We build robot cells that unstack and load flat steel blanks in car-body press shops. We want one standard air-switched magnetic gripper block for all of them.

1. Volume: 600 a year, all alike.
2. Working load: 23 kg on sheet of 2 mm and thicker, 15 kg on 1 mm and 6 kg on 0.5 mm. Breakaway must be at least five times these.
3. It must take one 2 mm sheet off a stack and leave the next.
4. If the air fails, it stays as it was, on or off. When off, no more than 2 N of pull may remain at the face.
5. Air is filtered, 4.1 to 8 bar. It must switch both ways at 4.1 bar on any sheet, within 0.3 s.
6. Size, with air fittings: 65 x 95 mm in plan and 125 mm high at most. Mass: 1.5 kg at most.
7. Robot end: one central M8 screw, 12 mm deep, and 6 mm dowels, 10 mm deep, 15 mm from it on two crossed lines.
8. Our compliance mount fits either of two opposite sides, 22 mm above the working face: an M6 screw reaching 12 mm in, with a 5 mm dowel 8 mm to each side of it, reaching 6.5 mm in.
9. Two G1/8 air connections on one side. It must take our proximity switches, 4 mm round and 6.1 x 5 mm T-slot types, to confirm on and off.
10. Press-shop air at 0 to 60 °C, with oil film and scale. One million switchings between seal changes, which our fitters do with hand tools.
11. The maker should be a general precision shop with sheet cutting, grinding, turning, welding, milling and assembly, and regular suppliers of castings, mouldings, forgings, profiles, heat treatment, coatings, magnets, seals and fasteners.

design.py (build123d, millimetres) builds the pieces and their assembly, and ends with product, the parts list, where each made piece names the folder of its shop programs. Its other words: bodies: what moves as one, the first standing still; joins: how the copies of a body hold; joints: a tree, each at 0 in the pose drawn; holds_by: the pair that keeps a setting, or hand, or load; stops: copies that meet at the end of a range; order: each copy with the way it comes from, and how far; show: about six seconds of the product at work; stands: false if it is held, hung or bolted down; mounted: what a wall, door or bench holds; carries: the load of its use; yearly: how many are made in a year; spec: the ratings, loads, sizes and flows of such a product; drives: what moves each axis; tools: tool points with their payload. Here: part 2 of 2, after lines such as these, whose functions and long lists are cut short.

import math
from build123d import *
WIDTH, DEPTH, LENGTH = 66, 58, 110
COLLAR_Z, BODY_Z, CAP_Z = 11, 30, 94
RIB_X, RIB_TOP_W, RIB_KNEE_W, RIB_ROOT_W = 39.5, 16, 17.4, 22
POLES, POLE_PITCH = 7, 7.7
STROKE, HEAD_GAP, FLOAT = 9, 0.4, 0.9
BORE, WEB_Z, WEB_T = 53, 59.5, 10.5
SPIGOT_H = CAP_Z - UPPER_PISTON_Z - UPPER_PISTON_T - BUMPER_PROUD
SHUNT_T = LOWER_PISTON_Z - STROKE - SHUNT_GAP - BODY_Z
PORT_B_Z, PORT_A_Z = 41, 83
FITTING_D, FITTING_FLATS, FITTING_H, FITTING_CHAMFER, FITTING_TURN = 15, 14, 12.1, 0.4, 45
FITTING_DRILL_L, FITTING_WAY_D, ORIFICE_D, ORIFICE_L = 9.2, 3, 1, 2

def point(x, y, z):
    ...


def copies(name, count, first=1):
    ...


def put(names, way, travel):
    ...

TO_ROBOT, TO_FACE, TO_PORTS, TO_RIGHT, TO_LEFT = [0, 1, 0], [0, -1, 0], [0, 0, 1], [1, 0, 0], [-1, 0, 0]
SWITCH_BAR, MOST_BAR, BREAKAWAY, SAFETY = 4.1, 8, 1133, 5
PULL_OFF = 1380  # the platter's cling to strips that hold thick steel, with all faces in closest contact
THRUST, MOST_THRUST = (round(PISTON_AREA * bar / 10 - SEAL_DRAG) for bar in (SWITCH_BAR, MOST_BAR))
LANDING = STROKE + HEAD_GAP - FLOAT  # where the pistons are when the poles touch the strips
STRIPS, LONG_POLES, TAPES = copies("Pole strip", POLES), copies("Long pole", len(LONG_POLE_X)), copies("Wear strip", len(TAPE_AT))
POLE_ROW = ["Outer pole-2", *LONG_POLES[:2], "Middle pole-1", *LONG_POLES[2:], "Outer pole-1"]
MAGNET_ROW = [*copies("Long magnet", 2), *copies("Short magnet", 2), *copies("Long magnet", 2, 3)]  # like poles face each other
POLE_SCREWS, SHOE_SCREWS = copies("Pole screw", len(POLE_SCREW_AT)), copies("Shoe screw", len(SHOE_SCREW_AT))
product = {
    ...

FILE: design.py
    # Bores, rods and O-rings are greased as they go in
    "order": [
        {"put": ["Body-1"]},
        put(copies("Rib ball", 2), TO_PORTS, 10),
        put(["Gallery ball-1", *copies("Dowel", 2, 3), "Rod bush-2", "Bumper-2"], TO_ROBOT, 40),
        put(["Gallery ball-2", *copies("Dowel", 2), "Rod seal-2"], TO_FACE, 40),
        {"group": "gland", "steps": [
            {"put": ["Shunt-1"]},
            put(["Rod bush-1", "Shunt seal-1"], TO_ROBOT, 12),
            put(["Rod seal-1"], TO_FACE, 8)]},
        # The poles stand on a steel keeper while the magnets slide in, which draws each to the middle
        {"group": "magnet platter", "steps": [
            {"put": ["Carrier-1"]},
            put(["Piston rod-1"], TO_FACE, 55),
            put(["Head buffer-1"], TO_FACE, 10),
            put(POLE_ROW, TO_FACE, 15),
            put(POLE_SCREWS, TO_ROBOT, 15),
            put(TAPES[:2], TO_LEFT, 5),
            put(MAGNET_ROW, TO_RIGHT, 45),
            put(TAPES[2:], TO_RIGHT, 5)]},
        {"group": "shoe", "steps": [
            {"put": ["Pole shoe-1"]},
            put(STRIPS, TO_ROBOT, 20),
            put(copies("Strip pin", POLES), TO_RIGHT, 10),
            put(copies("Strip pin", POLES, POLES + 1), TO_LEFT, 10)]},
        {"group": "first piston", "steps": [{"put": ["Lower piston-1"]}, put(["Piston seal-1", "Hub seal-1"], TO_ROBOT, 10)]},
        {"group": "base", "steps": [
            {"put": ["Frame-1"]},
            put(["@magnet platter"], TO_FACE, 70),
            put(["@shoe"], TO_FACE, 20),
            put(SHOE_SCREWS, TO_ROBOT, 20),
            put(["@gland"], TO_ROBOT, 45),
            put(["@first piston"], TO_ROBOT, 25)]},
        put(["@base"], TO_FACE, 45),
        {"group": "second piston", "steps": [
            {"put": ["Upper piston-1"]},
            put(["Piston seal-2"], TO_ROBOT, 10),
            put(["Sensor magnet-1"], TO_ROBOT, 10)]},
        put(["@second piston"], TO_ROBOT, 40),
        {"group": "cap", "steps": [{"put": ["Top cap-1"]}, put(["Bumper-1", "End seal-1"], TO_FACE, 10)]},
        put(["@cap"], TO_ROBOT, 15),
        put(copies("Tie bolt", 2), TO_ROBOT, 95),
        put(["Collar-1"], TO_FACE, 35),
        put(["Pull dowel-1", "Collar screw-1"], TO_RIGHT, 15),
        put(["Pull dowel-2", "Collar screw-2"], TO_LEFT, 15),
        put(copies("Port seal", 2), TO_PORTS, 10),
        put(copies("Fitting", 2), TO_PORTS, 15),
    ],
    "show": [{"move": {"magnet slide": place, "platter float": play}, "seconds": seconds}
             for place, play, seconds in ((LANDING, FLOAT, 0.6), (STROKE, HEAD_GAP, 0.2), (STROKE, HEAD_GAP, 1),
                                          (LANDING, FLOAT, 0.2), (0, FLOAT, 0.6), (0, 0, 0.4)) * 2],
    "spec": {
        "size": [DEPTH, LENGTH, WIDTH / 2 + RIB_X + FITTING_H],
        "grams": 1250,
        "mates": [["Fitting-1", "G1/8"], ["Fitting-2", "G1/8"], ["Top cap-1", "M8"], ["Frame-1", "M6"]],
        "loads": [{"in": "Body-1", "bar": MOST_BAR}, {"on": "Pole shoe-1", "newtons": BREAKAWAY, "way": TO_FACE},
                  {"on": "Carrier-1", "newtons": PULL_OFF, "way": TO_FACE}],
        "work": [{"drive": "magnet slide", "by": "fluid", "out": "magnet slide", "travel": STROKE, "newtons": PULL_OFF, "rated": THRUST}],
        "flows": [{"of": "air", "bar": MOST_BAR, "in": point(RIB_X + FITTING_H - 2, 0, port), "out": point(BORE / 4, 0, room),
                   "open": {"magnet slide": place}, "bore": ORIFICE_D}
                  for port, room, place in ((PORT_A_Z, CAP_Z - SPIGOT_H - STROKE / 2, STROKE), (PORT_A_Z, WEB_Z - STROKE / 2, STROKE),
                                            (PORT_B_Z, WEB_Z + WEB_T + STROKE / 2, 0), (PORT_B_Z, BODY_Z + SHUNT_T + STROKE / 2, 0))],
    },
}
